Hi, I'd like you to design a new prosthetic foot with an adjustable heel height. Our clinics keep seeing people who own one pair of flat shoes because changing to a heel, or going barefoot, means a visit to the prosthetist. The wearer should set it alone, shoe on, without tools, for heels from 0 to 60 mm and to within 5 mm of any height in between. There should be nothing to charge. One finger has to work the control with under 60 N, and a passing shoe mustn't set it off.

Start with the right foot in size 26: 260 mm long, made for ordinary shoes and decent-looking in a sandal. The wearer weighs up to 115 kg. Allow 1,600 N on heel and forefoot in turn, and 170 N m at the locked ankle. It should give underfoot, and clinics want to tune the heel's softness by hand. On top it needs the standard four-sided male pyramid (17.4 mm across the top, 12.7 mm high, 15° flanks) on an R25 dome, no more than 160 mm above the floor when flat. Aim for 1 kg with the cosmetic cover. It will see rain, sweat and -10 to 50 °C, and it goes to ISO 10328 testing.

We'll make 1,500 a year. Between our shop and regular suppliers we have plastics and rubber moulding, printing, sheet and tube work, welding, casting, forging, extrusions, machining, gear cutting, grinding, spring winding, heat treatment and the usual finishes. We have no composite lay-up and no laminate supplier, so plan without carbon. Catalogue hardware and seals are fine.

---

## What a shoe change and a step ask of the ankle

From heel to ball is about 160 mm, so a 60 mm heel tips the foot by asin(60/160) = 22°. I give the hinge 26°, which suits 70 mm, so that the end cushion stays clear of the required range.

The toe end lies 131 mm ahead of the hinge. The rated 170 N m is therefore 1,300 N there, and 1,600 N makes 210 N m. On the heel, 1,600 N acts 50.5 mm behind the hinge and makes 81 N m.

## Holding any angle without steps

| Lock | At 170 N m | Verdict |
|---|---|---|
| Toothed | steps of 10 mm of heel are 3.6°, a 1.25 mm pitch at 20 mm radius, under 8.5 kN | fine teeth, easily left half engaged |
| Friction discs | 8 faces at 15 mm radius, friction 0.12: 12 kN of clamping | too much for a finger to release |
| Hydraulic vane, 25 wide, radius 6 to 16 | 58 N m at 210 bar; needs over 600 bar | too small, and square corners to seal |
| Hydraulic piston behind the hinge | 8.8 kN, 211 bar | chosen |

The piston is 26 mm with a 12 mm rod through both ends. Each side has 418 mm², so the oil volume stays constant. Its arm is 19.3 to 20.6 mm; at 15 mm the pressure would be 271 bar. The stroke is 9.2 mm.

## Joining a swinging pin to a straight piston

The rear pin swings while the piston runs straight. A short link with two eyes would need one in the end of the 12 mm rod. A 5 mm pin there sees 8.8 kN / (2 × 19.6 mm²) = 224 MPa of shear at every step.

Instead, a square bronze bush turns on a 10 mm pin and slides 1.3 mm in a closed steel yoke. Its flats carry 8.8 kN over 8.2 × 16 mm, or 67 MPa. The yoke's stem screws into the rod and is preloaded to about 11 kN, more than the 8.8 kN at 170 N m. But 1,600 N on the toe end pulls with up to 210 / 0.0193 = 10.9 kN, so it isn't shown that the joint stays closed: the preload and its scatter have to be worked out with the stronger link.

At the flat setting the piston lands on the cylinder cover. At 26° the body's arch lands on the rear bosses, and a soft bumper meets the body about 1.6° earlier.

## A valve that a finger can move at 300 bar

Pressure of 300 bar on one end of a 6.2 mm spool would push with 900 N. It is therefore sealed at the same diameter at both ends. The lock seal covers 2.5 of the 4 mm travel before the chambers join. A ball plunger holds the spool at either end, and a closed ring stands 0.5 mm higher than the button.

Open at the top and front, that guard would let a shoe's edge free the ankle. The ring is 19.6 mm wide inside, which admits a fingertip. The button must go 0.5 + 2.5 = 3 mm below its rim before any oil passes, and only a tip of less than (10.4² + 3²) / (2 × 3) = 20 mm radius reaches that far. Over the body's upper edge the ring stands 3 mm off the face, which leaves the pyramid's receiver 24 mm from the shin's axis.

The full stroke moves 3.8 ml. Through the 0.8 mm orifice in 2 s it runs at 3.8 m/s, which costs little pressure.

About 5 ml of oil grows by 5 × 0.0007 × 30 = 0.11 ml from 20 to 50 °C. A sprung 8 mm reserve piston has 0.126 ml of room for that, and 0.226 ml to give for cold and seepage. Two check valves feed the chambers. The lower one relieves at 300 bar (12.5 kN, 242 N m at the highest heel), so it holds 210 N m and yields toward flat in a stumble. The upper one relieves at 250 bar; the heel load makes about 100.

## A springy keel without laminate

An aluminium leaf kept to 160 MPa for fatigue would be 13.5 mm thick at the carrier's foot and nearly twice as stiff as steel. I use a tapered spring-steel leaf, 38 mm wide, 7.6 mm thick under that foot and 3 mm at the toe. With 1,600 N on the toe end, the section at x 150 (from the back of the heel) sees 1,600 × 65 / 195 mm³ = 533 MPa. An overload of 480 N m makes that 1,220 MPa, and about 1,260 at the leaf's worst place, against a yield near 1,370. At 30 mm wide it would see 675 MPa, with no fatigue margin, and about 1,550 in the overload.

The carrier's neck behind the link pin is 13 mm deep and 13 mm wide. A heel load of 1,600 N at 19.5 mm gives 31,200 / 366 mm³ = 85 MPa there. With the vault cut further back the neck would be 6.4 mm deep and see about 390 MPa, far above the fatigue strength of anodised 7075.

Under it lies a 1.2 mm stainless sole spring with a split heel. A rubber wedge between them sets the heel's softness. It comes in three hardnesses, snaps into the split and grips the bolt heads, so it needs no tool once the shell is off.

## Skin, toes and opening

The shell's core leaves through its mouth, so the skin must be thin enough to stretch: 2.5 mm, with 5 mm pads under heel and ball. Solid toes with a pocket for the keel would not stretch off that core. They are cast first as a firmer block that holds the keel's toe end, and the skin is cast over it. A soft cap closes the mouth round the ankle.

## Pieces, materials and processes

| Pieces | Material | Process and its demands |
|---|---|---|
| Ankle body, carrier | aluminium 7075-T6 | milled, hard anodised; solid stock avoids casting pores in the oil ways |
| Cylinder cover | aluminium 7075-T6 | turned; thread, bore and grooves in one chucking |
| Piston, two pivot pins, valve spool | stainless 420 | turned, hardened, ground |
| Link, pyramid | stainless 420, 28 HRC | turned, milled, tempered tough, nickel-plated |
| Pivot bushes; link bush | phosphor bronze | turned; milled |
| Reserve piston; plug; spring | acetal; stainless 303; stainless 301 | turned; turned and broached; coiled |
| Button | aluminium 6061-T6 | turned, anodised |
| Button guard | PA6-GF30 | injection moulded with draft |
| Top cap, bumper, pyramid plug | TPU | injection moulded; barbs and bead strip out |
| Forefoot spring | spring steel | forged with stock, milled all over, hardened, polished |
| Sole spring | stainless 301 | laser-cut, bent, edges polished |
| Shell, toe block, heel wedge | polyurethane rubber | cast |

Bought parts are screws, nuts, rings, rod wiper, capped lock seal, ball plunger, two check valves with reverse relief, expander plug, balls and liner tape. There are no cables or hoses; the oil ways are cut in the body and the valve spool.

## Assembly and service

1. Press bushes and valves into the body, and fit the seals and the reserve piston.
2. Insert the piston from below, then cover, link and link bush.
3. Screw in the pyramid, turn it back square and lock it with a dog-point screw.
4. Fit spool, button, plunger and guard.
5. Fill under vacuum with the valve open and shut the port. Only then fit the reserve spring and plug, because the spring would drive the charge out through an open port.
6. Seat the bumper in the carrier, bolt the forefoot spring underneath, join the ankle with both pins, and add wedge and sole spring.
7. Stretch the shell over the keel and press on the cap.

Cap, shell and wedge come off by hand. The pins come out after their end screws, and the front one also after its set screw.

## Check against the brief

| Target | Verdict |
|---|---|
| Heels 0 to 60 mm, within 5 mm | met: 22° of 26° used, stepless |
| No tools, nothing to charge | met |
| Set alone, shoe on | to be tried in the clinics' shoes: the button's axis is 113.5 mm above the floor when flat |
| Button under 60 N | to be tested; estimate 30 to 45 N |
| Guarded control | to be tested with shoes, fingers and the clinics' receivers: the guard stands 9.5 mm and the button 9 mm, and the guard closes all round |
| 170 N m locked | oil lock met: 211 bar, against relief at 250 bar above the piston and 300 below; endurance to be tested |
| 1,600 N on forefoot | to be tested; at most about 550 MPa in the forefoot spring with it all on the toe end |
| 1,600 N on heel | to be tested; about 85 MPa at the carrier's neck |
| Gives underfoot | to be tested; about 7 mm at toe and 11 mm at heel under 1,230 N |
| Heel tuned by hand | met: three wedges |
| Size 26, 260 mm | met |
| Ordinary shoes, sandal | to be tried on: just under 100 mm wide at the ball, with modelled toes and nails |
| Pyramid under 160 mm | met: 142 mm with its plug |
| Standard pyramid | drawn as asked: 17.4 mm across the top, 12.7 mm high from its flange's underside, 15° flanks, R25 dome |
| 1 kg | missed: about 1.14 kg estimated |
| -10 to 50 °C | to be tested: the reserve's volume suffices, but oil that warms while locked leaves its chamber only at the relief pressure or when the button is pushed; the pressure it builds up has to be worked out together with the load's |
| Rain and sweat | to be tested |
| ISO 10328 | missed by calculation at the link; the rest to be tested |

- **Static overload.** I take 480 N m as the case. The forefoot spring comes within 8 % of a yield that I assume, so its strength stays open until steel and temper are fixed and their least yield is known. The link fails by the sum: about 23.4 kN on the 30.2 mm² of its stem make 775 MPa, too much for stainless 420 at 28 HRC. The relief valve protects seals, not the link, once the piston is on its cover. The link needs a stronger stem and yoke. The stem already fills the 12 mm rod, so rod, thread, yoke and steel have to be worked out together, for this case and for fatigue at 1,600 N.
- **Play.** Pins, bushes and yoke add up to about 0.13 mm, or 0.4° of knock at each step. Closer fits, or pins and bushes matched in sets, have to be settled before release.
- **Check valves.** I have no confirmed source for tight 5 × 6 mm inserts with these relief pressures. Unless one is found, their seats in the body must be redrawn for valves that can be bought.
- **Weight.** The forefoot spring's width costs about 67 g over a 30 mm one, and a stronger link may add to the 1.14 kg. Can your clinics accept that?

The model below still has the present link. It must be changed before anyone walks on this foot, so it holds up the release.

design.py (build123d, millimetres) builds the pieces and their assembly, and ends with product, the parts list, where each made piece names the folder of its shop programs. Its other words: bodies: what moves as one, the first standing still; joins: how the copies of a body hold; joints: a tree, each at 0 in the pose drawn; after: joints that move first; holds_by: the pair that keeps a setting, or hand, or load; stops: copies that meet at the end of a range; loops: pins that close a linkage; followers: pushed along until they touch; springs: their two ends; order: each copy with the way it comes from, and how far; show: about six seconds of the product at work; bends: pressed aside as the other moves; in_place: wound, tied or threaded where it sits; carries: the load of its use; yearly: how many are made in a year; spec: the ratings, loads, sizes and flows of such a product; turn: leaves its place by turning. Part 1 of 2:

FILE: design.py
"""Prosthetic right foot, size 26, with a hydraulic push-button lock for the heel height."""
import functools
import math
from bisect import bisect
from itertools import accumulate

from build123d import *


# ---------------------------------------------------------------- foot shell and cap, from the back of the heel
FOOT_LENGTH = 260
RIM_Z = 69
# The skin is faired along these rows: x, lateral and medial side, sole (lateral, medial), height of the widest
# line, crown (lateral, medial)
SKIN = [
    (0, -5, -1, 18, 18, 21, 25, 25, 2.2, 2.2),
    (0.5, -14, 8, 9, 9, 21, 34, 42, 2, 2.4),
    (7, -22, 17, 2, 2, 21, 64, 76, 2, 2.8),
    (22, -32, 26, -1, -1, 21, 88, 94, 2.1, 2.8),
    (42, -38, 32, -1, -1, 21, 112, 114, 2.5, 2.6),
    (66, -39, 35, 0, 2, 21, 103, 120, 2.8, 3),
    (90, -40, 37, 0, 9, 21, 80, 110, 2.7, 3.7),
    (112, -44, 38, 0, 12, 19, 69, 86, 2.5, 4.2),
    (134, -50, 39, 0, 8, 16, 54, 77, 2.6, 4.5),
    (158, -56, 39, 0, 2, 13, 36, 62, 2.8, 4.6),
    (184, -59, 40, -1, -1, 10, 25, 46, 2.9, 4.2),
    (210, -58, 41, -1, -1, 9, 20, 37, 3.5, 4),
    (232, -53.5, 40, 0, 0, 8, 16.5, 29, 4.1, 4),
    (249, -50, 41, 0.5, 0.5, 8, 14, 26, 4.4, 4.2),
    (260, -47, 40.5, 0.5, 1.5, 8, 13, 24.5, 4.4, 4.4),
    (261, -45.5, 38, 6, 6, 8, 10, 13, 4.4, 4.4),
]
TOES = [(29.5, 12, 259.5), (8.5, 8.5, 257), (-8.5, 9.5, 252), (-26, 7.5, 243), (-41, 8.5, 233)]  # middle, half width, tip
CLEFTS = [17.5, 0.5, -18.5, -32.5]
TOES_FROM, TOE_ROUNDING, TOE_BLEND, CLEFTS_FROM, CLEFT_RUN, CLEFT_WIDTH = 150, 5, 1.3, 198, 52, 2.6
CLEFT_SHARE = (0.36, 0.15)  # of the height above and below the widest line
NAILS = [(248.5, 28.5, 17, 17), (248.5, 8.5, 11, 10.5), (244, -8.5, 11, 10.5), (235, -25.5, 11, 9), (225.5, -39.5, 10, 7.5)]  # x, y, length, width
NAIL_FOLD_W, NAIL_FOLD_DEPTH = 1, 0.6
SHELL_WALL, RIM_T = 2.5, 3.5
ROOM_END = [(256, -44.5, 37.5, 3.5, 4, 8, 11, 21.5, 4.4, 4.4), (257, -42.5, 35.5, 6, 6, 8, 9.5, 13, 4.4, 4.4)]
FLOOR_Z, ARCH_X = 5, (62, 168)  # pads under heel and ball, and the arch between them
TOE_ROOTS = [(215, -60), (217, -21), (217, 21), (228, 42)]  # the toes are solid ahead of this line and close over the keel's tip
BIG_TOE_CORE = (247, 28.5, 12, 11)  # end, y, z, diameter
RIB_AT = (172, -37)  # the rib under the outer ball
HEEL_SEAT_X, LIP_W, LIP_T = 34, 2.5, 3  # the lip that holds the sole spring down
CAP_T, CAP_EDGE = 3, 1
CAP_OUTLINE = [(7.3, -2.5), (12.3, -15), (24.5, -26), (44, -34.5), (68, -35.5), (95, -31), (114, -24), (126, -11), (131, 8), (126, 21), (110, 30),
               (88, 33), (62, 31.5), (40, 26.5), (22, 18.5), (11, 9)]
CAP_MIDDLE = (68, -1)
MOUTH_SCALE = (0.82, 0.87)  # the shell's mouth against the cap's outline
WINDOW_BACK, WINDOW_FRONT, WINDOW_BOW, WINDOW_R = 27.8, 101, 4, 8
WINDOW_LATERAL = [(WINDOW_BACK + WINDOW_BOW, -22.5), (62, -29), (WINDOW_FRONT, -22.5)]
WINDOW_MEDIAL = [(WINDOW_BACK + WINDOW_BOW / 2, 18), (68, 27), (WINDOW_FRONT, 23)]
PEGS = [(16, -13), (15, 6), (120, -10), (123, 15)]
PEG_D, BARB_D, BARB_L = 3, 4.2, 2.5
DIMPLE_AT, CAP_DIMPLE_D, CAP_DIMPLE_DEPTH = (116.5, 4.5), 3.5, 0.2

# ---------------------------------------------------------------- linkage; the ankle's sizes run from the main pivot
PIVOT_X, PIVOT_Z = 84, 70
LEAN, LEAN_MOST = 10, 26  # the shin leans back 0 degrees barefoot and 26 on a heel of 70
BOSS_X, BOSS_Z = -20.5, -2  # link pin
CYLINDER_X = -20

# ---------------------------------------------------------------- ankle body
BODY_W, FORK_W, FORK_TOP = 42, 25, 13
SHIN_X = -17
DOME_R, DOME_Z, BROW_Z, BROW_SLOPE, DOME_BLEND = 25, 37.5, 51.6, 13, 4.5  # R25 seat of the standard pyramid receiver
BARREL_X = -16
BARREL = [(19.5, 6), (23.8, 22, 45), (23.6, 39, 6), (20.6, 43.5, 3.2), (22.9, 47, 1.5), (22.9, 62)]  # radius, height, blend
FRONT = [(12.3, -12, 3), (12.3, 5.5, 10), (7, 14.5, 16), (8, 41), (3.5, 50.5, 9), (3.5, 62)]  # x, height, blend
CHEEK_BACK, CHEEK_FOOT, CHEEK_PLAY = -9.5, -12, 0.5
ARCH_R, ARCH_PLAY = 10, 0.5
SKIRT_LAND = 11  # the flat that meets the bumper
SKIRT = [(-32, 13, 8.5), (-34.6, SKIRT_LAND), (-41, SKIRT_LAND)]
SCALLOP_R, SCALLOP_ANGLE, WAIST = 31, 35, (7.3, 14.5, 23)
NOTCH_W, NOTCH_H, NOTCH_X = 6, 2, 5  # in the fork's upper edge, under the filling port
BORE_D, BORE_TOP, ROD_D = 26, 41.6, 12  # 418 mm2 each side: 210 bar hold 170 N m
COVER_THREAD, COVER_Z, COVER_SEAT, COVER_RELIEF_D = 30, 17, 23.6, 30.3  # five full turns run out into a relief groove, so the cover seats
STUD_THREAD, FINE_PITCH, SOCKET_FLOOR, SOCKET_TAP, FLANGE_Z, FLANGE_GAP = 24, 1, 47.5, 49, 58, 1.9
SOCKET_CORD, SOCKET_LEAD_Z = 1.3, 58.7  # a ring in the stud's relief keeps water out of the greased room over the rod, whose air yields by 0.3 bar
TAP_LEAD = 2  # pitches between a tap's tip and the end of the male thread
LOCK_Z, LOCK_TAP, LOCK_DRILL = 49, 11, 12.2
LOCK_PIN_L, DOG_D, DOG_L = 10, 2.5, 2  # ISO 4028 M4: a threaded pin keys the pyramid, stops its own hole, and comes out for service
CORD, GROOVE_W, GROOVE_DEPTH = 1.5, 2, 1.2  # O-rings squeezed 20 %
TOP_SEAL_Z = 43.6
SPOOL_X, SPOOL_Z, SPOOL_TRAVEL = -2, 43.5, 4
SPOOL_D, RECESS_D, RECESS_DEPTH = 6.2, 13, 5.5
SPOOL_SEALS = (-13.6, -6)  # two rings in the body: between air and reserve, and between reserve and upper chamber
SMALL_CORD, SMALL_GROOVE_W, SMALL_GROOVE_DEPTH = 1, 1.4, 0.75  # squeezed 23 %, and 11 % with the thinnest cord in the widest groove
SPOOL_UNDERCUTS = ((-10, -7.9), (-4.2, 0.3))  # round the spool, for the reserve and for the upper chamber; no seal passes them
THROAT_D, THROAT_Y, THROAT_SLOPE = 7, 11.6, 15  # the spool's seals go in clear of the plunger's hole, and a cone closes them
PORT_Y, PORT_Z, PORT_FACE = 4, 27.5, 7.4
PORT_D, PORT_SCREW_L, PORT_BALL_D, PORT_TAP, PORT_DRILL = 1, 4, 3, 5.6, 6.7
RISER_D, RISER_TOP, ORIFICE_D = 2.4, 38.5, 0.8  # the lock seal bridges an orifice half as wide as itself
GALLERY_X, GALLERY_Y, GALLERY_D, GALLERY_H = -9.7, -1.5, 10, 1.3  # from the upper chamber to the spool, above the piston's ring
DETENT_Y, DETENT_ACCESS_D, DETENT_ACCESS_X = 17, 5.2, -17.5
DETENT_NOTCH = (-21, 19.5)  # x, y of a second plunge, which takes the feather edge off that hole's mouth
GUARD_ANGLE, GUARD_SCREW_R, GUARD_PEG_R = 243, 17.7, 11.1
GUARD_TAP, GUARD_DRILL, GUARD_PEG_D, GUARD_PEG_L = 7.2, 8.6, 2.4, 2
LEAD_IN, SEAL_LEAD, EDGE_BREAK, BUSH_LEAD = 0.4, 0.7, 0.6, 0.6
M4, M4_CORE, M4_PITCH = 4, 3.3, 0.7
M5, M5_CORE, M5_PITCH, M5_CLEAR = 5, 4.2, 0.8, 5.5
M8, M8_PITCH, M8_CLEAR = 8, 1.25, 8.5

# ---------------------------------------------------------------- oil reserve, in the body's front
# Locked, a sprung piston feeds each chamber through a tight check valve of its own, which lets oil back only above its relief pressure.
# Open, a slit in the spool joins the reserve to both chambers: so it is charged, and so shut-in pressure is let off.
OIL_BAR, RELIEF_BAR, LOWER_RELIEF_BAR = 210, 250, 300  # the lower chamber bears the toe's load: it holds every step, and yields only in a stumble
RESERVE_X, RESERVE_Y, RESERVE_D, RESERVE_TOP = 0.7, -6, 8, 32.4
RESERVE_THREAD, RESERVE_TAP, RESERVE_DRILL = 10, 6.5, 8
PLUG_L, PLUG_FLANGE_D, PLUG_FLANGE_T, PLUG_KEY = 5, 11, 1, 3  # its key socket is the vent, and takes the gauge pin that checks the charge
RESERVE_PISTON_L, RESERVE_SEAL_Z, RESERVE_POCKET_D, RESERVE_POCKET_L = 7.4, 5.6, 5.8, 4.3
RESERVE_FULL = 2.5  # filled at 20 C, the piston has this way left for 60 C, and 0.23 ml to give for frost and seepage
SPRING_WIRE, SPRING_D, SPRING_COILS, SPRING_FREE = 0.7, 5.6, 8.5, 21  # 19 N full and 10 N empty, against 6 N of the ring and 1.5 N of the check valve
SPRING_FITTED = PLUG_L + RESERVE_FULL + RESERVE_POCKET_L
CHECK_AT, CHECK_D, CHECK_L, CHECK_GRIP, CHECK_DRILL = (1.6, -5), 5, 6, 0.07, (4.8, 6.5)  # its ribs bite into the reamed seat, against the oil's 490 N
FEED_AT, FEED_D, RETURN_AT, RETURN_D, FEED_TOP = (0.5, -3.6), 1, (0.1, -9), 1.3, 41.2  # from the check valve, and from the reserve, up to the spool's undercuts
# The lower chamber's valve lies in a level bore from the medial side that cuts the riser; the oil's pressure pushes it toward its shoulder.
LOWER_VALVE_Y, LOWER_VALVE_Z, LOWER_WAY_D, LOWER_SEAT_L = -0.5, 33.5, 5.2, 3.2
OUTLET_Z = 31.8  # from that valve into the reserve, above the highest place of the reserve's ring
EXPANDER_Y, EXPANDER_D, EXPANDER_L, EXPANDER_BALL_D = 10, 6, 6.5, 4.8  # the plug that shuts the bore
REAM_STOCK, REAM_SHORT = 0.2, 0.5  # each seat's drill is smaller and goes deeper than its reamer, which leaves a shoulder

# ---------------------------------------------------------------- pyramid: the standard four-sided male adapter, from the underside of its flange
PYRAMID_AF, PYRAMID_H, PYRAMID_SLOPE, PYRAMID_ROOT_R = 17.4, 12.7, 15, 4
FLANGE_D, FLANGE_T = 24.6, 1.2
PYRAMID_BLANK = [(FLANGE_D / 2, 1.5), (8.6, 3.4, 2.5), (10.5, 11.2), (8.5, PYRAMID_H)]
# The stud is bonded in its thread and seats on no shoulder, so any pyramid turns square to the foot in any body; the shin's receiver draws the thread tight against the dome.
SPIGOT_GAP, LOCK_SLOT_W, LOCK_SLOT_TOP = 0.2, 2.7, 51.5  # the gap over the socket's floor takes up the last quarter turn
STUD_L, SPIGOT_L, RELIEF_W, RELIEF_DEPTH = FLANGE_Z - SOCKET_TAP - TAP_LEAD * FINE_PITCH, FLANGE_Z - SOCKET_FLOOR - SPIGOT_GAP, 1.6, 0.7
ROD_POCKET_D, ROD_POCKET_TOP, ROD_POCKET_R = 18.6, -2.9, 1.5  # on the thread's axis, so that it clears the rod at any angle
DISC_D, DISC_T, DIMPLE_D, DIMPLE_DEPTH = 16, 1, 11, 0.5
STEM_D, STEM_L, STEM_WALL, STEM_HOLE_DEPTH = 8, 3.5, 0.7, 5
BEAD_D, BEAD_DEPTH, BEAD_GROOVE_W, BEAD_PLAY = 9, 2.4, 1.3, 0.1

# ---------------------------------------------------------------- link and piston (from the link pin) and cover, all
# The link is a closed yoke in which a square bronze bush slides 1.3 mm across the cylinder; its waisted stem draws the hollow piston rod down on it with 11 kN.
RUN_PLAY, ROOT_R = 0.04, 0.5
LINK_W, YOKE_L, YOKE_H, YOKE_R, YOKE_D = 16, 23, 12.1, 9, 25
YOKE_CROWN_D, YOKE_CROWN_SLOPE = 12.6, 40
BLOCK_AF, BLOCK_R, BLOCK_WAY, SIDE_PLAY = 13.2, 2.5, 0.8, 0.1
WAIST_D, WAIST_R, LINK_THREAD_Z, LINK_TOP = 6.2, 1, 31.5, 40
PISTON_Z, PISTON_T, PISTON_SEAL_Z, ROD_TOP = 29.2, 4.8, 31.8, 47.3
SLEEVE_D, SLEEVE_TOP, ROD_TAP_TOP, ROD_CORE_TOP, ROD_KEY = 8.2, 32.5, 42, 43.5, 6
COVER_H, COVER_NOSE_D, COVER_NOSE_Z, COVER_SEAL_Z, COVER_ROD_SEAL_Z = 10.2, 22, 9.9, 8.3, 7.9
COVER_RECESS_D, COVER_RECESS_DEPTH = 19, 2.7
WIPER_Z, WIPER_D, WIPER_W, WIPER_MOUTH_D = 4.5, 15, 1.6, 13.6  # a wiper keeps water and grit from the lower rod seal
SPANNER_HOLES, SPANNER_D, SPANNER_R, SPANNER_DEPTH = 6, 3, 11.9, 4  # 55 N m seat the cover with more than the oil's 8.8 kN

# ---------------------------------------------------------------- spool and button, from the body's middle plane as locked
SPOOL_WAIST, SPOOL_WAIST_D, SPOOL_RAMP, SPOOL_LEAD = (-4.8, 0.4), 4.6, 0.8, 1  # pushed in, the waist joins the upper chamber's undercut and the orifice
SLIT_W, SLIT_DEPTH, SLIT_CUTTER_D, SLIT_Y = 0.5, 0.4, 16, SPOOL_SEALS[1] - SPOOL_TRAVEL  # pushed in, it bridges the inner ring; half as wide as the cord
LOCK_SEAL_Y, LOCK_GROOVE_W, LOCK_GROOVE_D = 1.8, 1.6, 3.8  # shut in by groove and bore all the way, it holds for 2.5 of the 4 mm
END_SEAL_Y = 5.8  # this ring rides on the spool beyond the orifice, so the lock seal passes no groove on its way in
DETENT_FLANK = 25  # two V grooves that meet at a crest
SPOOL_SHOULDER, SPOOL_STUD_L, STUD_RELIEF_W = -20, 5.5, 1.3
BUTTON_D, BUTTON_FACE, BUTTON_EDGE, BUTTON_NECK_D = 15, -30, 1, 12
BUTTON_TAP, BUTTON_DRILL = 6.6, 7.7
SILVER_END_T, SILVER_END_EDGE = 5.5, 2
GUARD_R, GUARD_WALL, GUARD_H, GUARD_EDGE = 12.4, 2.6, 9.5, 0.8  # a closed ring that admits a fingertip
GUARD_GAP, GUARD_GAP_Z = 3, 6.5  # from this height over the button's axis it stands off the face, clear of the pyramid's receiver
TAB_R, TAB_T, TAB_SINK_D, TAB_FLOOR, DRAFT = 7.3, 3.8, 8.2, 1.8, 1
PLUNGER_L, PLUNGER_BALL_D, PLUNGER_STROKE, PLUNGER_GAP = 12, 3, 0.9, 0.05

# ---------------------------------------------------------------- pins and carrier, from the main pivot
PIN_D, PIN_PLAY, PIN_L, PIN_TAP = 10, 0.03, 42.2, 7.3  # the threads end inside the bushes, clear of the highest bending
BUSH_D, BUSH_GRIP, BUSH_FLANGE_D, BUSH_FLANGE_T = 12, 0.04, 16, 1  # 55 MPa on the bronze at 170 N m
BUSH_BORE = 10.04  # pressing closes it by 0.025, which leaves the pin 0.045 of play
PIN_SCREW_L, PIN_SCREW_FLANGE_D, PIN_LEAD = 6, 11.8, 0.3
NOSE_R, NOSE_W, BOSS_R, BOSS_W, SADDLE_Z = 11.5, 22.8, 9.5, 42.4, 5.3
BASE_W, BASE_Z, BASE_BACK, BASE_FRONT, TAIL_Z, CORNER_R = 30, -26, -56, 20, -14, 4.2
FOOT_R, FOOT_H, LEG_SLOPE = 4, 5.5, 45  # the leg, whose rounded foot bears on the forefoot spring
VAULT = [(-35, 0), (-34, 0.5, 2), (-23, 0.5), (-13, 10.9, 10), (6, 8, 14), (13.5, 0)]  # x, height, blend; low at the back, where the neck bears the heel's load
LINK_SLOT_X, LINK_SLOT_W, LINK_SLOT_R = (-33.5, -6.4), 17, (CORNER_R, 3.2)
BOLT_X, BOLT_Y, BOLT_L = -46, 8, 25
BOLT_HEAD_D, BOLT_HEAD_H = 13, 5  # DIN 7984
SET_SCREW_L, SET_SCREW_SINK_D = 5, 5
BUMPER_X, BUMPER_W, BUMPER_PAD_X, BUMPER_PAD_W, BUMPER_PAD_Z = (-41.5, -35.5), 18, -52, 6.4, -12.5
BUMPER_HEAD_W, BUMPER_SQUEEZE = 14, 1
POCKET_DEPTH, POCKET_R, BUMPER_GRIP = 1.5, 2.2, 0.1
BUMPER_PEG_X, BUMPER_PEG_L, BARB_ROOM_D, BARB_ROOM_DEPTH = -49.5, 1.5, 5, 8.8

# ---------------------------------------------------------------- keel, from the back of the heel
SEAT_Z = PIVOT_Z + BASE_Z
SOLE_T, SOLE_BACK, SOLE_TIP, SOLE_CORNER_R = 1.2, 13, 225, 13
SOLE_HEEL_W, SOLE_WAIST_W, SOLE_BALL_W, SOLE_WIDE_X = 40, 21, 40, 172
SOLE_HEEL_X, BALL_X, SOLE_ANGLE, SOLE_BEND_R = 58, 186, 14, 60  # the arch rises, falls to the ball, and the toe rises again at one angle
SPLIT_W, HEEL_SPLIT_X = 5, 80
# The forefoot spring is tapered for an even 550 MPa under 1600 N on its toe end, at x 215; 1230 N there give 430 MPa and 7 mm.
ROOT_T, LEAF_WAIST_T, LEAF_T, LEAF_TIP_T = 6, 2.7, 7.6, 3  # at the bolts, between them and the carrier's foot, under that foot, at the toe
LEAF_ROOT_X, LEAF_WAIST_X, LEAF_FOOT_X = 45.5, 53, 100
LEAF_KNEE, LEAF_BALL = ((112, 42), (112.8, 42)), ((179.8, SOLE_BEND_R), (182.4, 59))  # x and radius, under and over
LEAF_TIP, LEAF_W, LEAF_END_R = 224, 38, 12
LINER_X, LINER_T, PAD_X = (168, 201), 0.3, (202.5, 205.5)  # a liner parts the two springs at the ball; they meet only at the pad round the toe screws
TAIL_X, TAIL_TOP, TAIL_T, TAIL_LEAN, TAIL_R = 20.4, 64, 1.8, 5, (9, 5)
TAIL_W, TAIL_END_R, TAIL_NECK_Z = 30, 8, (45, 49)  # narrower than the leaf, to fit the shell's heel
FLUTES, FLUTE_PITCH, FLUTE_W, FLUTE_DEPTH, FLUTE_END_Z, FLUTE_CUTTER_D = 14, 2, 1, 0.3, 51, 12  # the fine ribs down the tail's face
TOE_SCREW_X, TOE_SCREW_Y, TOE_SCREW_L, TOE_HEAD_D, TOE_HEAD_H = 211, 8, 12, 9.5, 2.75
WEDGE_FOOT, WEDGE_TOP, WEDGE_R = (17.5, 49.5, 33.5, 15), (28.5, 48.5, 32.5, 7), 7  # from, to, width, rear corners; front corners
HEAD_GRIP, KEY_WAY_D = 0.8, 8  # the wedge grips both bolt heads; a key reaches them through it and through the sole spring
WEDGE_KEY_L, KEY_BARB, KEY_BARB_H = 14, 0.7, 1.5

ON_AXIS = (Align.CENTER, Align.CENTER, Align.MIN)
HANGING = (Align.CENTER, Align.CENTER, Align.MAX)


def tan(degrees):
    return math.tan(math.radians(degrees))


def boss_in_ankle(lean):
    """The link pin as the ankle sees it."""
    return Vector(BOSS_X, 0, BOSS_Z).rotate(Axis.Y, lean)


def sole_line(lift):
    """The sole spring's side line, lift above its underside."""
    slope, cos, hollow_r = tan(SOLE_ANGLE), math.cos(math.radians(SOLE_ANGLE)), SOLE_BEND_R + SOLE_T - lift
    heel = (SOLE_HEEL_X - lift * tan(SOLE_ANGLE / 2), FLOOR_Z + lift)
    ball = FLOOR_Z + lift + hollow_r * (1 - 1 / cos)
    crown = (heel[0] + BALL_X + (ball - heel[1]) / slope) / 2
    return [(0, heel[1]), (*heel, hollow_r), (crown, ball + (BALL_X - crown) * slope, SOLE_BEND_R + lift), (BALL_X, ball, hollow_r),
            (FOOT_LENGTH, ball + (FOOT_LENGTH - BALL_X) * slope)]


def on_ramp(x, lift):
    """A place (x, z) on the keel's rising toe."""
    return x, sole_line(lift)[-2][1] + (x - BALL_X) * tan(SOLE_ANGLE)


def toe_screws(lift):
    x, z = on_ramp(TOE_SCREW_X, 0)
    return [Location((x, side * TOE_SCREW_Y, z), (0, -SOLE_ANGLE, 0)) * Location((0, 0, lift)) for side in (-1, 1)]


def guard_spot(radius):
    return SPOOL_X + radius * math.cos(math.radians(GUARD_ANGLE)), SPOOL_Z + radius * math.sin(math.radians(GUARD_ANGLE))


def outline(corners, plane=Plane.XZ):
    """A sketch through corners (u, v) or (u, v, radius)."""
    with BuildSketch(plane) as sketch:
        with BuildLine():
            Polyline([c[:2] for c in corners], close=True)
        make_face()
        for u, v, radius in (c for c in corners if len(c) == 3):
            fillet(sketch.vertices().sort_by_distance((u, v))[0], radius)
    return sketch.sketch


def mirrored(corners):
    """Half an outline, closed by its image across the first axis."""
    return corners + [(u, -v, *blend) for u, v, *blend in corners[::-1]]


def drilled(*steps, point=118):
    """A stepped hole down from z = 0: (diameter, depth) from the mouth inward, ending in the drill's point."""
    tops = [0, *(depth for _, depth in steps)]
    wall = [spot for (d, depth), top in zip(steps, tops) for spot in ((d / 2, -top), (d / 2, -depth))]
    with BuildPart() as hole:
        revolve(outline([(0, 0), *wall, (0, wall[-1][1] - wall[-1][0] * tan(90 - point / 2))]), Axis.Z)
    return hole.part


def ball_depth(port):
    """How deep the ball lies that shuts a port: on the drill's cone, or on the port's edge."""
    ball, cone = PORT_BALL_D / 2, 31
    seat = max(port / 2, ball * math.sin(math.radians(cone)))
    return PORT_DRILL + (M4_CORE / 2 - seat) * tan(cone) - math.sqrt(ball**2 - seat**2)


def barbed_peg(length):
    """A peg that hangs from z = 0 and hooks under a wall of this thickness."""
    peg, barb, tip = PEG_D / 2, BARB_D / 2, -length - BARB_L
    with BuildPart() as stud:
        revolve(outline([(0, 0), (peg, 0), (peg, -length), (barb, -length), (barb, -length - 0.5), (PEG_D / 3, tip), (0, tip)]), Axis.Z)
    return stud.part


def mouths(part, d):
    """The rims of the bores of one diameter."""
    return part.edges().filter_by(GeomType.CIRCLE).filter_by(lambda edge: edge.is_closed and abs(2 * edge.radius - d) < 0.001)


def groove(outer, root, middle, width):
    """The corners of a groove in a turned outline that runs toward +z."""
    return [(outer, middle - width / 2), (root, middle - width / 2), (root, middle + width / 2), (outer, middle + width / 2)]


# ================================================================ foot shell and cap
def faired(rows, steps):
    """Sections on a smooth curve along the rows."""
    ends = [[2 * a - b for a, b in zip(rows[i], rows[j])] for i, j in ((0, 1), (-1, -2))]
    net = [ends[0], *rows, ends[1]]
    spots = [(k, i / steps) for k in range(len(rows) - 1) for i in range(steps)] + [(len(rows) - 2, 1)]
    return [[(a * (1 - t) ** 3 + b * (3 * t**3 - 6 * t * t + 4) + c * (1 + 3 * t * (1 + t - t * t)) + d * t**3) / 6
             for a, b, c, d in zip(*net[k:k + 4])] for k, t in spots]


def half_section(y0, y1, mid, z0, z1, full, count):
    """Points (y, z) above or below the widest line, spread alike on every section."""
    fine = []
    for k in range(401):
        c, s = math.cos(k * math.pi / 400), math.sin(k * math.pi / 400)
        r = (abs(c) ** full + abs(s) ** full) ** (-1 / full)
        fine.append(((1 - c * r) / 2, s * r))
    run = [0, *accumulate(math.hypot(b[0] - a[0], (b[1] - a[1]) / 5) for a, b in zip(fine, fine[1:]))]
    spots = [(bisect(run, s := run[-1] * k / count) - 1, s) for k in range(1, count)]
    inner = [[a + (b - a) * (s - run[i]) / (run[i + 1] - run[i]) for a, b in zip(fine[i], fine[i + 1])] for i, s in spots]
    return [(y0 + (y1 - y0) * across, mid + (z0 + (z1 - z0) * across - mid) * up) for across, up in (fine[0], *inner, fine[-1])]


def toed(x, y, z, mid, wall=0.0):
    """A point of a section, drawn back to the length of its toe and sunk where two toes meet; the toes are slimmer inside a wall."""
    (little, little_half, _), nose = TOES[-1], SKIN[-1][0]
    across = little + little_half * math.tanh((y - little) / little_half) if y < little else y
    tip = TOE_BLEND * math.log(sum(math.exp((t - TOE_ROUNDING * abs((across - c) / (half - wall / 2)) ** 2.6) / TOE_BLEND) for c, half, t in TOES))
    fade = min(max((x - CLEFTS_FROM) / CLEFT_RUN, 0), 1)
    cleft = sum(math.exp((1 - math.hypot(1, y - c)) / (CLEFT_WIDTH + 0.4 * wall)) for c in CLEFTS) * fade**2 * (3 - 2 * fade)
    back = (nose - tip) * (max(x - TOES_FROM, 0) / (nose - TOES_FROM)) ** 2
    return x - back, y, mid + (z - mid) * (1 - cleft * (CLEFT_SHARE[z < mid] + wall / 30))


def lofted(rows, steps, count, wall=0.0):
    rings = []
    for x, y0, y1, sole0, sole1, mid, top0, top1, above, below in faired(rows, steps):
        ring = []
        for z0, z1, full, way in ((top0, top1, above, 1), (sole0, sole1, below, -1)):
            points = [Vector(toed(x, y, z, mid, wall)) for y, z in half_section(y0, y1, mid, z0, z1, full, count)]
            upright = [Vector(0, 0, way * (points[1] - points[0]).length), Vector(0, 0, -way * (points[-1] - points[-2]).length)]
            ring.append(Edge.make_spline(points, upright, parameters=list(range(count + 1)), scale=False))
        rings.append(ring)
    sides = Shell.make_loft([Wire(ring) for ring in rings])
    return Solid(Shell([*sides.faces(), Face(Wire(rings[0])), Face.make_surface_from_curves(*rings[-1])]))


def slab(z0, z1):
    return Solid.make_box(2 * FOOT_LENGTH, FOOT_LENGTH, z1 - z0, Plane((-FOOT_LENGTH / 2, -FOOT_LENGTH / 2, z0)))


def cap_outline(z, along=1.0, across=1.0):
    x0, y0 = CAP_MIDDLE
    with BuildSketch(Plane.XY.offset(z)) as sketch:
        with BuildLine():
            Spline([(x0 + (x - x0) * along, y0 + (y - y0) * across) for x, y in CAP_OUTLINE], periodic=True)
        make_face()
    return sketch.sketch


def sole_plan(z):
    heel, waist, ball, crown = SOLE_HEEL_W / 2, SOLE_WAIST_W / 2, SOLE_BALL_W / 2, sole_line(0)[2][0]
    side = [(SOLE_BACK, heel, heel - 1), (WEDGE_FOOT[1], heel, SOLE_BEND_R), (crown, waist, SOLE_BEND_R), (SOLE_WIDE_X, ball, SOLE_BEND_R), (SOLE_TIP, ball, SOLE_CORNER_R)]
    return outline(mirrored(side), Plane.XY.offset(z))


def wedge_key(z, grow=0.0):
    """The heel wedge's key in the sole spring's split."""
    with BuildSketch(Plane.XY.offset(z)) as key:
        with Locations((sum(WEDGE_FOOT[:2]) / 2, 0)):
            SlotOverall(WEDGE_KEY_L + 2 * grow, SPLIT_W + 2 * grow)
    return key.sketch


@functools.cache
def foot_form():
    """The solid foot with its toes and nails."""
    skin = lofted(SKIN, 4, 80)
    with BuildPart() as folds:
        with BuildSketch(Plane.XY.offset(SKIN[-1][5] + 2)):
            for x, y, length, width in NAILS:
                with Locations((x, y)):
                    Ellipse(length / 2, width / 2)
                    Ellipse(length / 2 - NAIL_FOLD_W, width / 2 - NAIL_FOLD_W, mode=Mode.SUBTRACT)
        extrude(amount=RIM_Z / 2)
        add(skin.moved(Location((0, 0, -NAIL_FOLD_DEPTH))), mode=Mode.SUBTRACT)
    with BuildPart() as form:
        add(skin)
        add(slab(0, RIM_Z), mode=Mode.INTERSECT)
        add(folds.part, mode=Mode.SUBTRACT)
    return form.part


def over_sole():
    """All that lies above the sole spring's underside."""
    with BuildPart() as room:
        extrude(outline([*sole_line(0), (FOOT_LENGTH, RIM_Z), (0, RIM_Z)]), FOOT_LENGTH, both=True)
    return room.part


def heel_seat():
    """The cup round the sole spring's heel, with the lip that holds it down, and the pads under it at heel and ball."""
    with BuildPart() as seat:
        with Locations((0, 0, FLOOR_Z + SOLE_T + LIP_T)):
            Box(2 * HEEL_SEAT_X, FOOT_LENGTH, RIM_Z, align=HANGING)
        extrude(sole_plan(FLOOR_Z), SOLE_T, (0, 0, 1), mode=Mode.SUBTRACT)
        with Locations((SOLE_BACK + SOLE_HEEL_W / 2, 0, FLOOR_Z)):
            Cylinder(SOLE_HEEL_W / 2 - LIP_W, RIM_Z, align=ON_AXIS, mode=Mode.SUBTRACT)
        extrude(sole_plan(FLOOR_Z), FLOOR_Z, (0, 0, -1))
        extrude(outline(mirrored([(x, SOLE_BALL_W) for x in ARCH_X]), Plane.XY), RIM_Z, (0, 0, 1), mode=Mode.SUBTRACT)
        extrude(wedge_key(FLOOR_Z, KEY_BARB + 0.5), KEY_BARB_H + 0.2, (0, 0, -1), mode=Mode.SUBTRACT)  # room for the wedge's barb
        split(bisect_by=Plane.YZ.offset(BALL_X), keep=Keep.BOTTOM)
    return seat.part


@functools.cache
def foot_room():
    """The room inside the skin, with its mouth."""
    w = SHELL_WALL
    rows = [(x + w * max(1 - x / 50, 0), y0 + w, y1 - w, s0 + w, s1 + w, mid, t0 - 1.15 * w, t1 - 1.15 * w, 1.02 * above, 1.04 * below)
            for x, y0, y1, s0, s1, mid, t0, t1, above, below in SKIN[1:-2]]
    with BuildPart() as room:
        add(lofted(rows + ROOM_END, 2, 40, w))
        add(slab(w, RIM_Z - RIM_T), mode=Mode.INTERSECT)
        add(heel_seat(), mode=Mode.SUBTRACT)
        extrude(cap_outline(RIM_Z, *MOUTH_SCALE), RIM_T + 1, (0, 0, -1))
    return room.part


def toe_filling():
    """The solid toes, the pocket that holds the keel's toe end on all sides, and the rib beside it."""
    keel, (_, lateral), (_, medial) = SOLE_BALL_W / 2, TOE_ROOTS[0], TOE_ROOTS[-1]
    _, roof = on_ramp(LEAF_TIP, SOLE_T + LEAF_TIP_T)
    with BuildPart() as pocket:
        extrude(sole_plan(roof), roof, (0, 0, -1))
        add(over_sole(), mode=Mode.INTERSECT)
        with BuildSketch(Plane.XY.offset(FLOOR_Z + 0.5)):  # ways for the heads of the toe screws
            with Locations(*[(TOE_SCREW_X, side * TOE_SCREW_Y) for side in (-1, 1)]):
                SlotCenterPoint((BALL_X - TOE_SCREW_X, 0), (0.5, 0), TOE_HEAD_D + 0.5)
        extrude(amount=roof - FLOOR_Z - 0.5)
    with BuildPart() as filling:
        extrude(outline(mirrored([(x, keel) for x in (BALL_X, FOOT_LENGTH)]), Plane.XY), roof, (0, 0, 1))
        extrude(outline([*TOE_ROOTS, (FOOT_LENGTH, medial), (FOOT_LENGTH, lateral)], Plane.XY), RIM_Z, (0, 0, 1))
        with Locations(RIB_AT, *[(BALL_X, side * (keel + SHELL_WALL / 2)) for side in (-1, 1)]):
            Box(FOOT_LENGTH - BALL_X, SHELL_WALL, RIM_Z, align=(Align.MIN, Align.CENTER, Align.MIN))
        add(pocket.part, mode=Mode.SUBTRACT)
        with Locations(Plane(BIG_TOE_CORE[:3], z_dir=(1, 0, 0))):
            Cylinder(BIG_TOE_CORE[3] / 2, FOOT_LENGTH - BALL_X, align=HANGING, mode=Mode.SUBTRACT)
    return filling.part


def make_toe_block():
    with BuildPart() as block:
        add(foot_room())
        add(toe_filling(), mode=Mode.INTERSECT)
    return block.part


def peg_holes():
    with BuildPart() as holes:
        with Locations(*[(x, y, RIM_Z) for x, y in PEGS]):
            Cylinder(PEG_D / 2, RIM_T, align=HANGING)
    return holes.part


def make_foot_shell():
    with BuildPart() as shell:
        add(foot_form())
        add(foot_room(), mode=Mode.SUBTRACT)
        add(peg_holes(), mode=Mode.SUBTRACT)
    return shell.part


def cap_window():
    with BuildSketch() as sketch:
        with BuildLine():
            ThreePointArc(WINDOW_LATERAL)
            ThreePointArc(WINDOW_MEDIAL)
            ThreePointArc(WINDOW_LATERAL[0], (WINDOW_BACK, 0), WINDOW_MEDIAL[0])
            Line(WINDOW_LATERAL[-1], WINDOW_MEDIAL[-1])
        make_face()
        fillet(sketch.vertices(), WINDOW_R)
    return sketch.sketch


def make_top_cap():
    x0, y0 = CAP_MIDDLE
    half_l, half_w = x0 - CAP_OUTLINE[0][0], y0 - min(y for _, y in CAP_OUTLINE)
    edge = [(0, 0), (CAP_T - CAP_EDGE, 0.1), (CAP_T - 0.3 * CAP_EDGE, 0.4 * CAP_EDGE), (CAP_T, 1.1 * CAP_EDGE)]  # height, inset
    with BuildPart() as cap:
        loft([cap_outline(z, 1 - inset / half_l, 1 - inset / half_w) for z, inset in edge], ruled=True)
        extrude(cap_window(), CAP_T, (0, 0, 1), mode=Mode.SUBTRACT)
        with Locations((*DIMPLE_AT, CAP_T)):
            Cylinder(CAP_DIMPLE_D / 2, CAP_DIMPLE_DEPTH, align=HANGING, mode=Mode.SUBTRACT)
        with Locations(*PEGS):
            add(barbed_peg(RIM_T))
    return cap.part


# ================================================================ ankle body
def arch_centre():
    """The arch over the carrier's bosses lands on them at the highest heel."""
    x, _, z = boss_in_ankle(LEAN_MOST)
    middle = CHEEK_BACK - ARCH_R
    return middle, z - math.sqrt(ARCH_PLAY**2 - (x - middle) ** 2)


def body_side():
    arch_x, arch_z = arch_centre()
    back, top = SKIRT[-1][0], FRONT[-1][1]
    under = [(back, top), *SKIRT[::-1], (arch_x - 0.7 * ARCH_R, SKIRT[0][1]), (CHEEK_BACK, arch_z), (CHEEK_BACK, CHEEK_FOOT, -CHEEK_BACK)]
    with BuildSketch() as side:
        add(outline(under + FRONT, Plane.XY))
        with Locations((arch_x, arch_z)):
            Circle(ARCH_R, mode=Mode.SUBTRACT)
    return Plane.XZ * side.sketch


def dome_side():
    """Half of the dome and of the shallow cone round it, about the shin's axis."""
    foot = (math.sqrt(DOME_R**2 - (BROW_Z - DOME_Z) ** 2), BROW_Z)
    reach = BODY_W
    with BuildSketch(Plane.XZ) as side:
        with BuildLine():
            RadiusArc((0, DOME_Z + DOME_R), foot, DOME_R)
            Polyline(foot, (reach, BROW_Z - (reach - foot[0]) * tan(BROW_SLOPE)), (reach, 2 * CHEEK_FOOT), (0, 2 * CHEEK_FOOT), (0, DOME_Z + DOME_R))
        make_face()
        fillet(side.vertices().sort_by_distance(foot)[0], DOME_BLEND)
    return side.sketch


def barrel_side():
    """What is cut away behind the barrel, about its axis."""
    return outline([(BARREL[0][0], 0), *BARREL, (BODY_W, BARREL[-1][1]), (BODY_W, 0)])


def scallop_axis(side):
    x, y, z = WAIST
    c, s = math.cos(math.radians(SCALLOP_ANGLE)), math.sin(math.radians(SCALLOP_ANGLE))
    return Plane((x + SCALLOP_R * s, side * (y + SCALLOP_R * c), z), x_dir=(0, 0, 1), z_dir=(c, -side * s, 0))


def slope_edge(side):
    (x0, z0, *_), (x1, z1, *_) = FRONT[3:5]
    return Plane(((x0 + x1) / 2, side * BODY_W / 2, (z0 + z1) / 2), x_dir=(0, 1, 0), z_dir=(x1 - x0, 0, z1 - z0))


def valve_bore():
    """From the button's recess to the medial side: two ring grooves, two undercuts, the seals' plain run, cone and throat."""
    bore, throat, half = SPOOL_D / 2, THROAT_D / 2, BODY_W / 2
    rooms = sorted([(y, SMALL_GROOVE_W) for y in SPOOL_SEALS] + [((y0 + y1) / 2, y1 - y0) for y0, y1 in SPOOL_UNDERCUTS])
    return [(0, -half), (RECESS_D / 2, -half), (RECESS_D / 2, RECESS_DEPTH - half), (bore, RECESS_DEPTH - half),
            *(corner for y, width in rooms for corner in groove(bore, bore + SMALL_GROOVE_DEPTH, y, width)),
            (bore, THROAT_Y), (throat, THROAT_Y + (throat - bore) / tan(THROAT_SLOPE)), (throat, half - LEAD_IN), (throat + LEAD_IN, half), (0, half)]

def make_ankle_body():
    half, back = BODY_W / 2, SKIRT[-1][0]
    lateral = Plane.XZ.offset(half)
    with BuildPart() as dome:
        revolve(dome_side(), Axis.Z)
    with BuildPart() as behind:
        revolve(barrel_side().rotate(Axis.Z, 90), Axis.Z, 180)
    with BuildPart() as inside:  # cover thread, cylinder, rod bore with its seal groove
        mouth, bore, rod = COVER_THREAD / 2, BORE_D / 2, ROD_D / 2
        revolve(outline([(0, 0), (mouth, 0), *groove(mouth, COVER_RELIEF_D / 2, COVER_SEAT - RELIEF_W / 2, RELIEF_W)[:3], (bore + LEAD_IN, COVER_SEAT),
                         (bore, COVER_SEAT + SEAL_LEAD), (bore, BORE_TOP), (rod + LEAD_IN, BORE_TOP), (rod, BORE_TOP + LEAD_IN),
                         *groove(rod, rod + GROOVE_DEPTH, TOP_SEAL_Z, GROOVE_W), (rod, SOCKET_FLOOR), (0, SOCKET_FLOOR)]), Axis.Z)
    with BuildPart() as reserve:  # plug thread and bore
        tapped, core, bore, top = RESERVE_THREAD / 2, (RESERVE_THREAD - FINE_PITCH) / 2, RESERVE_D / 2, RESERVE_TOP - FORK_TOP
        revolve(outline([(0, 0), (tapped, 0), (tapped, RESERVE_TAP), (core, RESERVE_TAP), (core, RESERVE_DRILL), (bore + LEAD_IN, RESERVE_DRILL), (bore, RESERVE_DRILL + SEAL_LEAD),
                         (bore, top), (0, top)]), Axis.Z)
    with BuildPart() as valve:
        revolve(outline(valve_bore()), Axis.Z)
    with BuildPart() as body:
        extrude(body_side(), half, both=True)
        with Locations((SHIN_X, 0, 0)):
            add(dome.part, mode=Mode.INTERSECT)
        with Locations((BARREL_X, 0, 0)):
            add(behind.part, mode=Mode.SUBTRACT)
        for side in (-1, 1):
            with Locations(scallop_axis(side)):
                Cylinder(SCALLOP_R, BODY_W, mode=Mode.SUBTRACT)
        with Locations((0, 0, FORK_TOP)):
            Box(-2 * CYLINDER_X, FORK_W, BODY_W, align=HANGING, mode=Mode.SUBTRACT)
        with Locations((CYLINDER_X, 0, 0)):
            add(inside.part, mode=Mode.SUBTRACT)
        with BuildSketch(Plane.XY.offset(FORK_TOP)):
            SlotCenterPoint((FRONT[0][0], PORT_Y), (NOTCH_X, PORT_Y), NOTCH_W)
        extrude(amount=NOTCH_H, mode=Mode.SUBTRACT)
        with Locations((RESERVE_X, RESERVE_Y, FORK_TOP)):
            add(reserve.part, mode=Mode.SUBTRACT)
        with Locations(Plane((*CHECK_AT, RESERVE_TOP), z_dir=(0, 0, -1))):  # seat of the check valve
            add(drilled((CHECK_D, CHECK_L), CHECK_DRILL, point=180), mode=Mode.SUBTRACT)
        for at, d in ((FEED_AT, FEED_D), (RETURN_AT, RETURN_D)):
            with Locations(Plane((*at, RESERVE_TOP), z_dir=(0, 0, -1))):
                add(drilled((d, FEED_TOP - RESERVE_TOP)), mode=Mode.SUBTRACT)
        with Locations(Plane((RESERVE_X, half, LOWER_VALVE_Z), z_dir=(0, 1, 0))):  # seat of the plug, way to the riser, seat of the relief valve
            add(drilled((EXPANDER_D, half - EXPANDER_Y - REAM_SHORT), (EXPANDER_D - REAM_STOCK, half - EXPANDER_Y)), mode=Mode.SUBTRACT)
            add(drilled((LOWER_WAY_D, half - LOWER_VALVE_Y - LOWER_SEAT_L)), mode=Mode.SUBTRACT)
            add(drilled((CHECK_D, half - LOWER_VALVE_Y), (CHECK_D - REAM_STOCK, half - LOWER_VALVE_Y + REAM_SHORT), point=180), mode=Mode.SUBTRACT)
        with Locations(Plane((RESERVE_X, LOWER_VALVE_Y, OUTLET_Z), z_dir=(0, 1, 0))):  # its outlet
            Hole(FEED_D / 2, LOWER_VALVE_Y - RESERVE_Y)
        top = DOME_Z + DOME_R
        with Locations((SHIN_X, 0, top)):  # the pyramid's socket
            add(drilled((FLANGE_D + 0.1, top - FLANGE_Z + FLANGE_GAP), (STUD_THREAD, top - SOCKET_TAP), (STUD_THREAD - FINE_PITCH, top - SOCKET_FLOOR), point=180), mode=Mode.SUBTRACT)
        with Locations((SHIN_X, 0, SOCKET_LEAD_Z)):  # lead-in for its ring
            Cone(FLANGE_D / 2, FLANGE_D / 2 + 2 * tan(30), 2, align=ON_AXIS, mode=Mode.SUBTRACT)
        with Locations(Plane((SHIN_X, half, LOCK_Z), z_dir=(0, 1, 0))):  # lock pin of the pyramid
            add(drilled((M4, LOCK_TAP), (M4_CORE, LOCK_DRILL)), mode=Mode.SUBTRACT)
        for side in (-1, 1):  # the broken edges of the sloping face
            with Locations(slope_edge(side)):
                Box(EDGE_BREAK * math.sqrt(2), EDGE_BREAK * math.sqrt(2), BODY_W / 2, rotation=(0, 0, 45), mode=Mode.SUBTRACT)
        with Locations(*[Plane((0, side * FORK_W / 2, 0), z_dir=(0, -side, 0)) for side in (-1, 1)]):  # seats of the bushes
            CounterSinkHole(BUSH_D / 2, BUSH_D / 2 + BUSH_LEAD, depth=half, counter_sink_angle=90)
        with Locations(lateral):
            with Locations(guard_spot(GUARD_SCREW_R)):
                add(drilled((M4, GUARD_TAP), (M4_CORE, GUARD_DRILL)), mode=Mode.SUBTRACT)
            with Locations(guard_spot(GUARD_PEG_R)):
                add(drilled((GUARD_PEG_D, GUARD_PEG_L + 0.5)), mode=Mode.SUBTRACT)
        with Locations(Plane((SPOOL_X, 0, SPOOL_Z), x_dir=(0, 0, 1), z_dir=(0, 1, 0))):
            add(valve.part, mode=Mode.SUBTRACT)
        with Locations(Plane((PORT_FACE + 1, PORT_Y, PORT_Z), z_dir=(1, 0, 0))):  # filling port to the lower chamber, with its ball's seat
            add(drilled((M4, PORT_TAP + 1), (M4_CORE, PORT_DRILL + 1)), mode=Mode.SUBTRACT)
            Cylinder(PORT_D / 2, -CYLINDER_X, align=HANGING, mode=Mode.SUBTRACT)
        with Locations(Plane((SPOOL_X, PORT_Y, FORK_TOP), z_dir=(0, 0, -1))):  # riser to the spool, with its ball's seat
            add(drilled((M4, PORT_TAP), (M4_CORE, PORT_DRILL)), mode=Mode.SUBTRACT)
            add(drilled((RISER_D, RISER_TOP - FORK_TOP)), mode=Mode.SUBTRACT)
            Cylinder(ORIFICE_D / 2, SPOOL_Z - FORK_TOP, align=HANGING, mode=Mode.SUBTRACT)
        with Locations((GALLERY_X, GALLERY_Y, BORE_TOP)):  # upper chamber to the spool
            Cylinder(GALLERY_D / 2, GALLERY_H, align=HANGING, mode=Mode.SUBTRACT)
        with Locations(Plane((back, DETENT_Y, SPOOL_Z), z_dir=(-1, 0, 0))):  # ball plunger
            add(drilled((DETENT_ACCESS_D, DETENT_ACCESS_X - back), (M5, SPOOL_X - back), point=180), mode=Mode.SUBTRACT)
        with Locations(Plane((*DETENT_NOTCH, SPOOL_Z), z_dir=(-1, 0, 0))):
            Cylinder(DETENT_ACCESS_D / 2, half, align=ON_AXIS, mode=Mode.SUBTRACT)
    return body.part


def pyramid_profile():
    stud, neck, pocket = STUD_THREAD / 2, STUD_THREAD / 2 - RELIEF_DEPTH, ROD_POCKET_D / 2
    bead = groove(STEM_D / 2, BEAD_D / 2, PYRAMID_H - BEAD_DEPTH - BEAD_GROOVE_W / 2, BEAD_GROOVE_W)[::-1]
    return [(0, ROD_POCKET_TOP), (pocket, ROD_POCKET_TOP, ROD_POCKET_R), (pocket, -SPIGOT_L), (neck, -SPIGOT_L), (neck, -STUD_L - RELIEF_DEPTH), (stud, -STUD_L), (stud, -RELIEF_W),
            (neck, -RELIEF_W), (neck, 0), (FLANGE_D / 2, 0), *PYRAMID_BLANK, (STEM_D / 2, PYRAMID_H), *bead, (STEM_D / 2, PYRAMID_H - STEM_HOLE_DEPTH), (0, PYRAMID_H - STEM_HOLE_DEPTH)]


def pyramid_flank():
    """What is cut from one of the four sides."""
    t, edge, out, top = tan(PYRAMID_SLOPE), FLANGE_D / 2, FLANGE_D, PYRAMID_H + 1
    foot = PYRAMID_AF / 2 - PYRAMID_H * t
    root = (FLANGE_T + (edge - foot) * t) / (1 + t * t)
    return outline([(foot + top * t, top), (foot + root * t, root, PYRAMID_ROOT_R), (out, FLANGE_T - (out - edge) * t), (out, top)])


def make_pyramid():
    with BuildPart() as flank:
        extrude(pyramid_flank(), FLANGE_D, both=True)
    with BuildPart() as pyramid:
        revolve(outline(pyramid_profile()), Axis.Z)
        with PolarLocations(0, 4):
            add(flank.part, mode=Mode.SUBTRACT)
        for across in (Plane.XZ, Plane.YZ):  # a slot for the lock pin under each flank
            with BuildSketch(across):
                with Locations((0, LOCK_SLOT_TOP - FLANGE_Z)):
                    RectangleRounded(LOCK_SLOT_W, SPIGOT_L, DOG_D / 2, align=(Align.CENTER, Align.MAX))
            extrude(amount=FLANGE_D, both=True, mode=Mode.SUBTRACT)
    return pyramid.part


def make_pyramid_plug():
    stem, hollow, bead, hook = STEM_D / 2, STEM_D / 2 - STEM_WALL, BEAD_D / 2 - BEAD_PLAY, -BEAD_DEPTH - BEAD_PLAY
    dimple_r = (DIMPLE_D**2 / 4 + DIMPLE_DEPTH**2) / (2 * DIMPLE_DEPTH)
    with BuildPart() as plug:
        revolve(outline([(0, -0.3), (hollow - 0.05, -0.3, 0.3), (hollow, -STEM_L), (stem - BEAD_PLAY, -STEM_L), (bead, hook - 0.3), (bead, hook), (stem, hook),
                         (stem, 0, 0.25), (DISC_D / 2, 0), (DISC_D / 2 - 0.1, DISC_T, 0.5), (0, DISC_T)]), Axis.Z)
        with Locations((0, 0, DISC_T - DIMPLE_DEPTH + dimple_r)):
            Sphere(dimple_r, mode=Mode.SUBTRACT)
    return plug.part


# ================================================================ cylinder and link
def piston_profile():
    rod, rim, top, c = (ROD_D - RUN_PLAY) / 2, (BORE_D - RUN_PLAY) / 2, PISTON_Z + PISTON_T, LEAD_IN
    return [(0, YOKE_H), (rod - c, YOKE_H), (rod, YOKE_H + SEAL_LEAD), (rod, PISTON_Z, ROOT_R), (rim - c, PISTON_Z), (rim, PISTON_Z + c),
            *groove(rim, BORE_D / 2 - GROOVE_DEPTH, PISTON_SEAL_Z, GROOVE_W), (rim, top - c), (rim - c, top), (rod, top, ROOT_R), (rod, ROD_TOP - SEAL_LEAD), (rod - c, ROD_TOP), (0, ROD_TOP)]


def make_piston():
    with BuildPart() as piston:
        revolve(outline(piston_profile()), Axis.Z)
        with Locations(Plane.XY.offset(YOKE_H).reverse()):
            add(drilled((SLEEVE_D, SLEEVE_TOP - YOKE_H)), mode=Mode.SUBTRACT)
            add(drilled((M8, ROD_TAP_TOP - YOKE_H), (M8 - FINE_PITCH, ROD_CORE_TOP - YOKE_H)), mode=Mode.SUBTRACT)
        with BuildSketch(Plane.XY.offset(ROD_CORE_TOP)):  # for the key that tightens it on the link, at 15 N m
            RegularPolygon(ROD_KEY / 2, 6, major_radius=False)
        extrude(amount=ROD_TOP - ROD_CORE_TOP, mode=Mode.SUBTRACT)
    return piston.part


def cover_profile():
    thread, land, rod, seat, c = COVER_THREAD / 2, (BORE_D - RUN_PLAY) / 2, ROD_D / 2, COVER_SEAT - COVER_Z, LEAD_IN
    neck = thread - RELIEF_DEPTH
    return [(COVER_RECESS_D / 2, 0), (neck, 0), (thread, RELIEF_DEPTH), (thread, seat - RELIEF_DEPTH), (neck, seat), (land, seat),
            *groove(land, BORE_D / 2 - GROOVE_DEPTH, COVER_SEAL_Z, GROOVE_W), (land, COVER_NOSE_Z), (COVER_NOSE_D / 2, COVER_H),
            (rod + c, COVER_H), (rod, COVER_H - c), *groove(rod, rod + GROOVE_DEPTH, COVER_ROD_SEAL_Z, GROOVE_W)[::-1], *groove(rod, WIPER_D / 2, WIPER_Z, WIPER_W)[:0:-1],
            (WIPER_MOUTH_D / 2, WIPER_Z - WIPER_W / 2), (WIPER_MOUTH_D / 2, COVER_RECESS_DEPTH), (COVER_RECESS_D / 2, COVER_RECESS_DEPTH)]


def make_cylinder_cover():
    with BuildPart() as cover:
        revolve(outline(cover_profile()), Axis.Z)
        with Locations(Plane.XY.reverse()):
            with PolarLocations(SPANNER_R, SPANNER_HOLES):
                add(drilled((SPANNER_D, SPANNER_DEPTH)), mode=Mode.SUBTRACT)
    return cover.part


def link_profile():
    """The link as turned, from the top of its stem down."""
    waist, stud, crown, rim = WAIST_D / 2, M8 / 2, YOKE_CROWN_D / 2, YOKE_D / 2
    return [(0, LINK_TOP), (stud - RELIEF_DEPTH, LINK_TOP), (stud, LINK_TOP - RELIEF_DEPTH), (stud, LINK_THREAD_Z), (waist, LINK_THREAD_Z - 2 * (stud - waist), WAIST_R),
            (waist, YOKE_H, WAIST_R), (crown, YOKE_H), (rim, YOKE_H - (rim - crown) * tan(YOKE_CROWN_SLOPE)), (rim, -YOKE_H), (0, -YOKE_H)]


def link_side():
    end = YOKE_L / 2
    return outline([(-end, LINK_TOP), (-end, -YOKE_H, YOKE_R), (end, -YOKE_H, YOKE_R), (end, LINK_TOP)])


def link_window():
    with BuildSketch(Plane.XZ) as window:
        RectangleRounded(BLOCK_AF + 2 * BLOCK_WAY, BLOCK_AF, BLOCK_R)
    return window.sketch


def make_link():
    with BuildPart() as link:
        revolve(outline(link_profile()), Axis.Z)
        extrude(link_side(), LINK_W / 2, both=True, mode=Mode.INTERSECT)
        extrude(link_window(), LINK_W / 2, both=True, mode=Mode.SUBTRACT)
    return link.part


def block_plan():
    with BuildSketch() as plan:
        RectangleRounded(BLOCK_AF - PIN_PLAY, BLOCK_AF - PIN_PLAY, BLOCK_R)
    return plan.sketch


def make_link_bush():
    with BuildPart() as bush:
        extrude(block_plan(), LINK_SLOT_W / 2 - SIDE_PLAY, both=True)
        Hole(PIN_D / 2)
        chamfer([edge for face in bush.faces().filter_by(Plane.XY) for edge in face.edges()], PIN_LEAD)
    return bush.part


def reserve_piston_profile():
    land, end, c = (RESERVE_D - RUN_PLAY) / 2, RESERVE_PISTON_L, LEAD_IN
    return [(0, 0), (land, 0), *groove(land, RESERVE_D / 2 - SMALL_GROOVE_DEPTH, RESERVE_SEAL_Z, SMALL_GROOVE_W), (land, end - c), (land - c, end), (0, end)]


def make_reserve_piston():
    with BuildPart() as piston:
        revolve(outline(reserve_piston_profile()), Axis.Z)
        Cylinder(RESERVE_POCKET_D / 2, RESERVE_POCKET_L, align=ON_AXIS, mode=Mode.SUBTRACT)
    return piston.part


def make_reserve_spring():
    with BuildPart() as spring:
        Cylinder(SPRING_D / 2, SPRING_FITTED, align=ON_AXIS)
        Hole(SPRING_D / 2 - SPRING_WIRE)
    return spring.part


def plug_profile():
    """From the fork's roof up."""
    stud, neck, flange = RESERVE_THREAD / 2, RESERVE_THREAD / 2 - RELIEF_DEPTH, PLUG_FLANGE_D / 2
    return [(0, -PLUG_FLANGE_T), (flange, -PLUG_FLANGE_T), (flange, 0), (neck, 0), (neck, STUD_RELIEF_W), (stud, STUD_RELIEF_W), (stud, PLUG_L - RELIEF_DEPTH), (neck, PLUG_L), (0, PLUG_L)]


def make_reserve_plug():
    with BuildPart() as plug:
        revolve(outline(plug_profile()), Axis.Z)
        Cylinder(RESERVE_POCKET_D / 2, PLUG_L, align=ON_AXIS, mode=Mode.SUBTRACT)  # the spring's seat
        with BuildSketch():
            RegularPolygon(PLUG_KEY / 2, 6, major_radius=False)
        extrude(amount=PLUG_L, both=True, mode=Mode.SUBTRACT)
    return plug.part


# ================================================================ valve
def spool_waist():
    land, root, (y0, y1) = (SPOOL_D - RUN_PLAY) / 2, SPOOL_WAIST_D / 2, SPOOL_WAIST
    return [(land, y0), (root, y0 + SPOOL_RAMP, ROOT_R), (root, y1 - SPOOL_RAMP, ROOT_R), (land, y1)]


def spool_detent():
    """The two V grooves: open, locked."""
    land, half = (SPOOL_D - RUN_PLAY) / 2, SPOOL_TRAVEL / 2
    root = land - half * tan(DETENT_FLANK)
    return [(land, DETENT_Y - 3 * half), (root, DETENT_Y - 2 * half, ROOT_R), (land, DETENT_Y - half), (root, DETENT_Y, ROOT_R), (land, DETENT_Y + half)]


def spool_profile():
    land, head, end, neck = (SPOOL_D - RUN_PLAY) / 2, BODY_W / 2, SPOOL_SHOULDER - SPOOL_STUD_L, M4_CORE / 2 - 0.1
    return [(0, end), (neck, end), (M4 / 2, end + 0.45), *groove(M4 / 2, neck, SPOOL_SHOULDER - STUD_RELIEF_W / 2, STUD_RELIEF_W)[:3], (land - LEAD_IN, SPOOL_SHOULDER),
            (land, SPOOL_SHOULDER + SPOOL_LEAD), *spool_waist(), *groove(land, LOCK_GROOVE_D / 2, LOCK_SEAL_Y, LOCK_GROOVE_W),
            *groove(land, SPOOL_D / 2 - SMALL_GROOVE_DEPTH, END_SEAL_Y, SMALL_GROOVE_W), *spool_detent(), (land, head, ROOT_R),
            (BUTTON_D / 2, head), (BUTTON_D / 2, head + SILVER_END_T, SILVER_END_EDGE), (0, head + SILVER_END_T)]


def slit_centre():
    return 0, (SPOOL_D - RUN_PLAY + SLIT_CUTTER_D) / 2 - SLIT_DEPTH, SLIT_Y


def make_valve_spool():
    with BuildPart() as spool:
        revolve(outline(spool_profile()), Axis.Z)
        with Locations(Plane(slit_centre(), z_dir=(1, 0, 0))):
            Cylinder(SLIT_CUTTER_D / 2, SLIT_W, mode=Mode.SUBTRACT)
    return spool.part
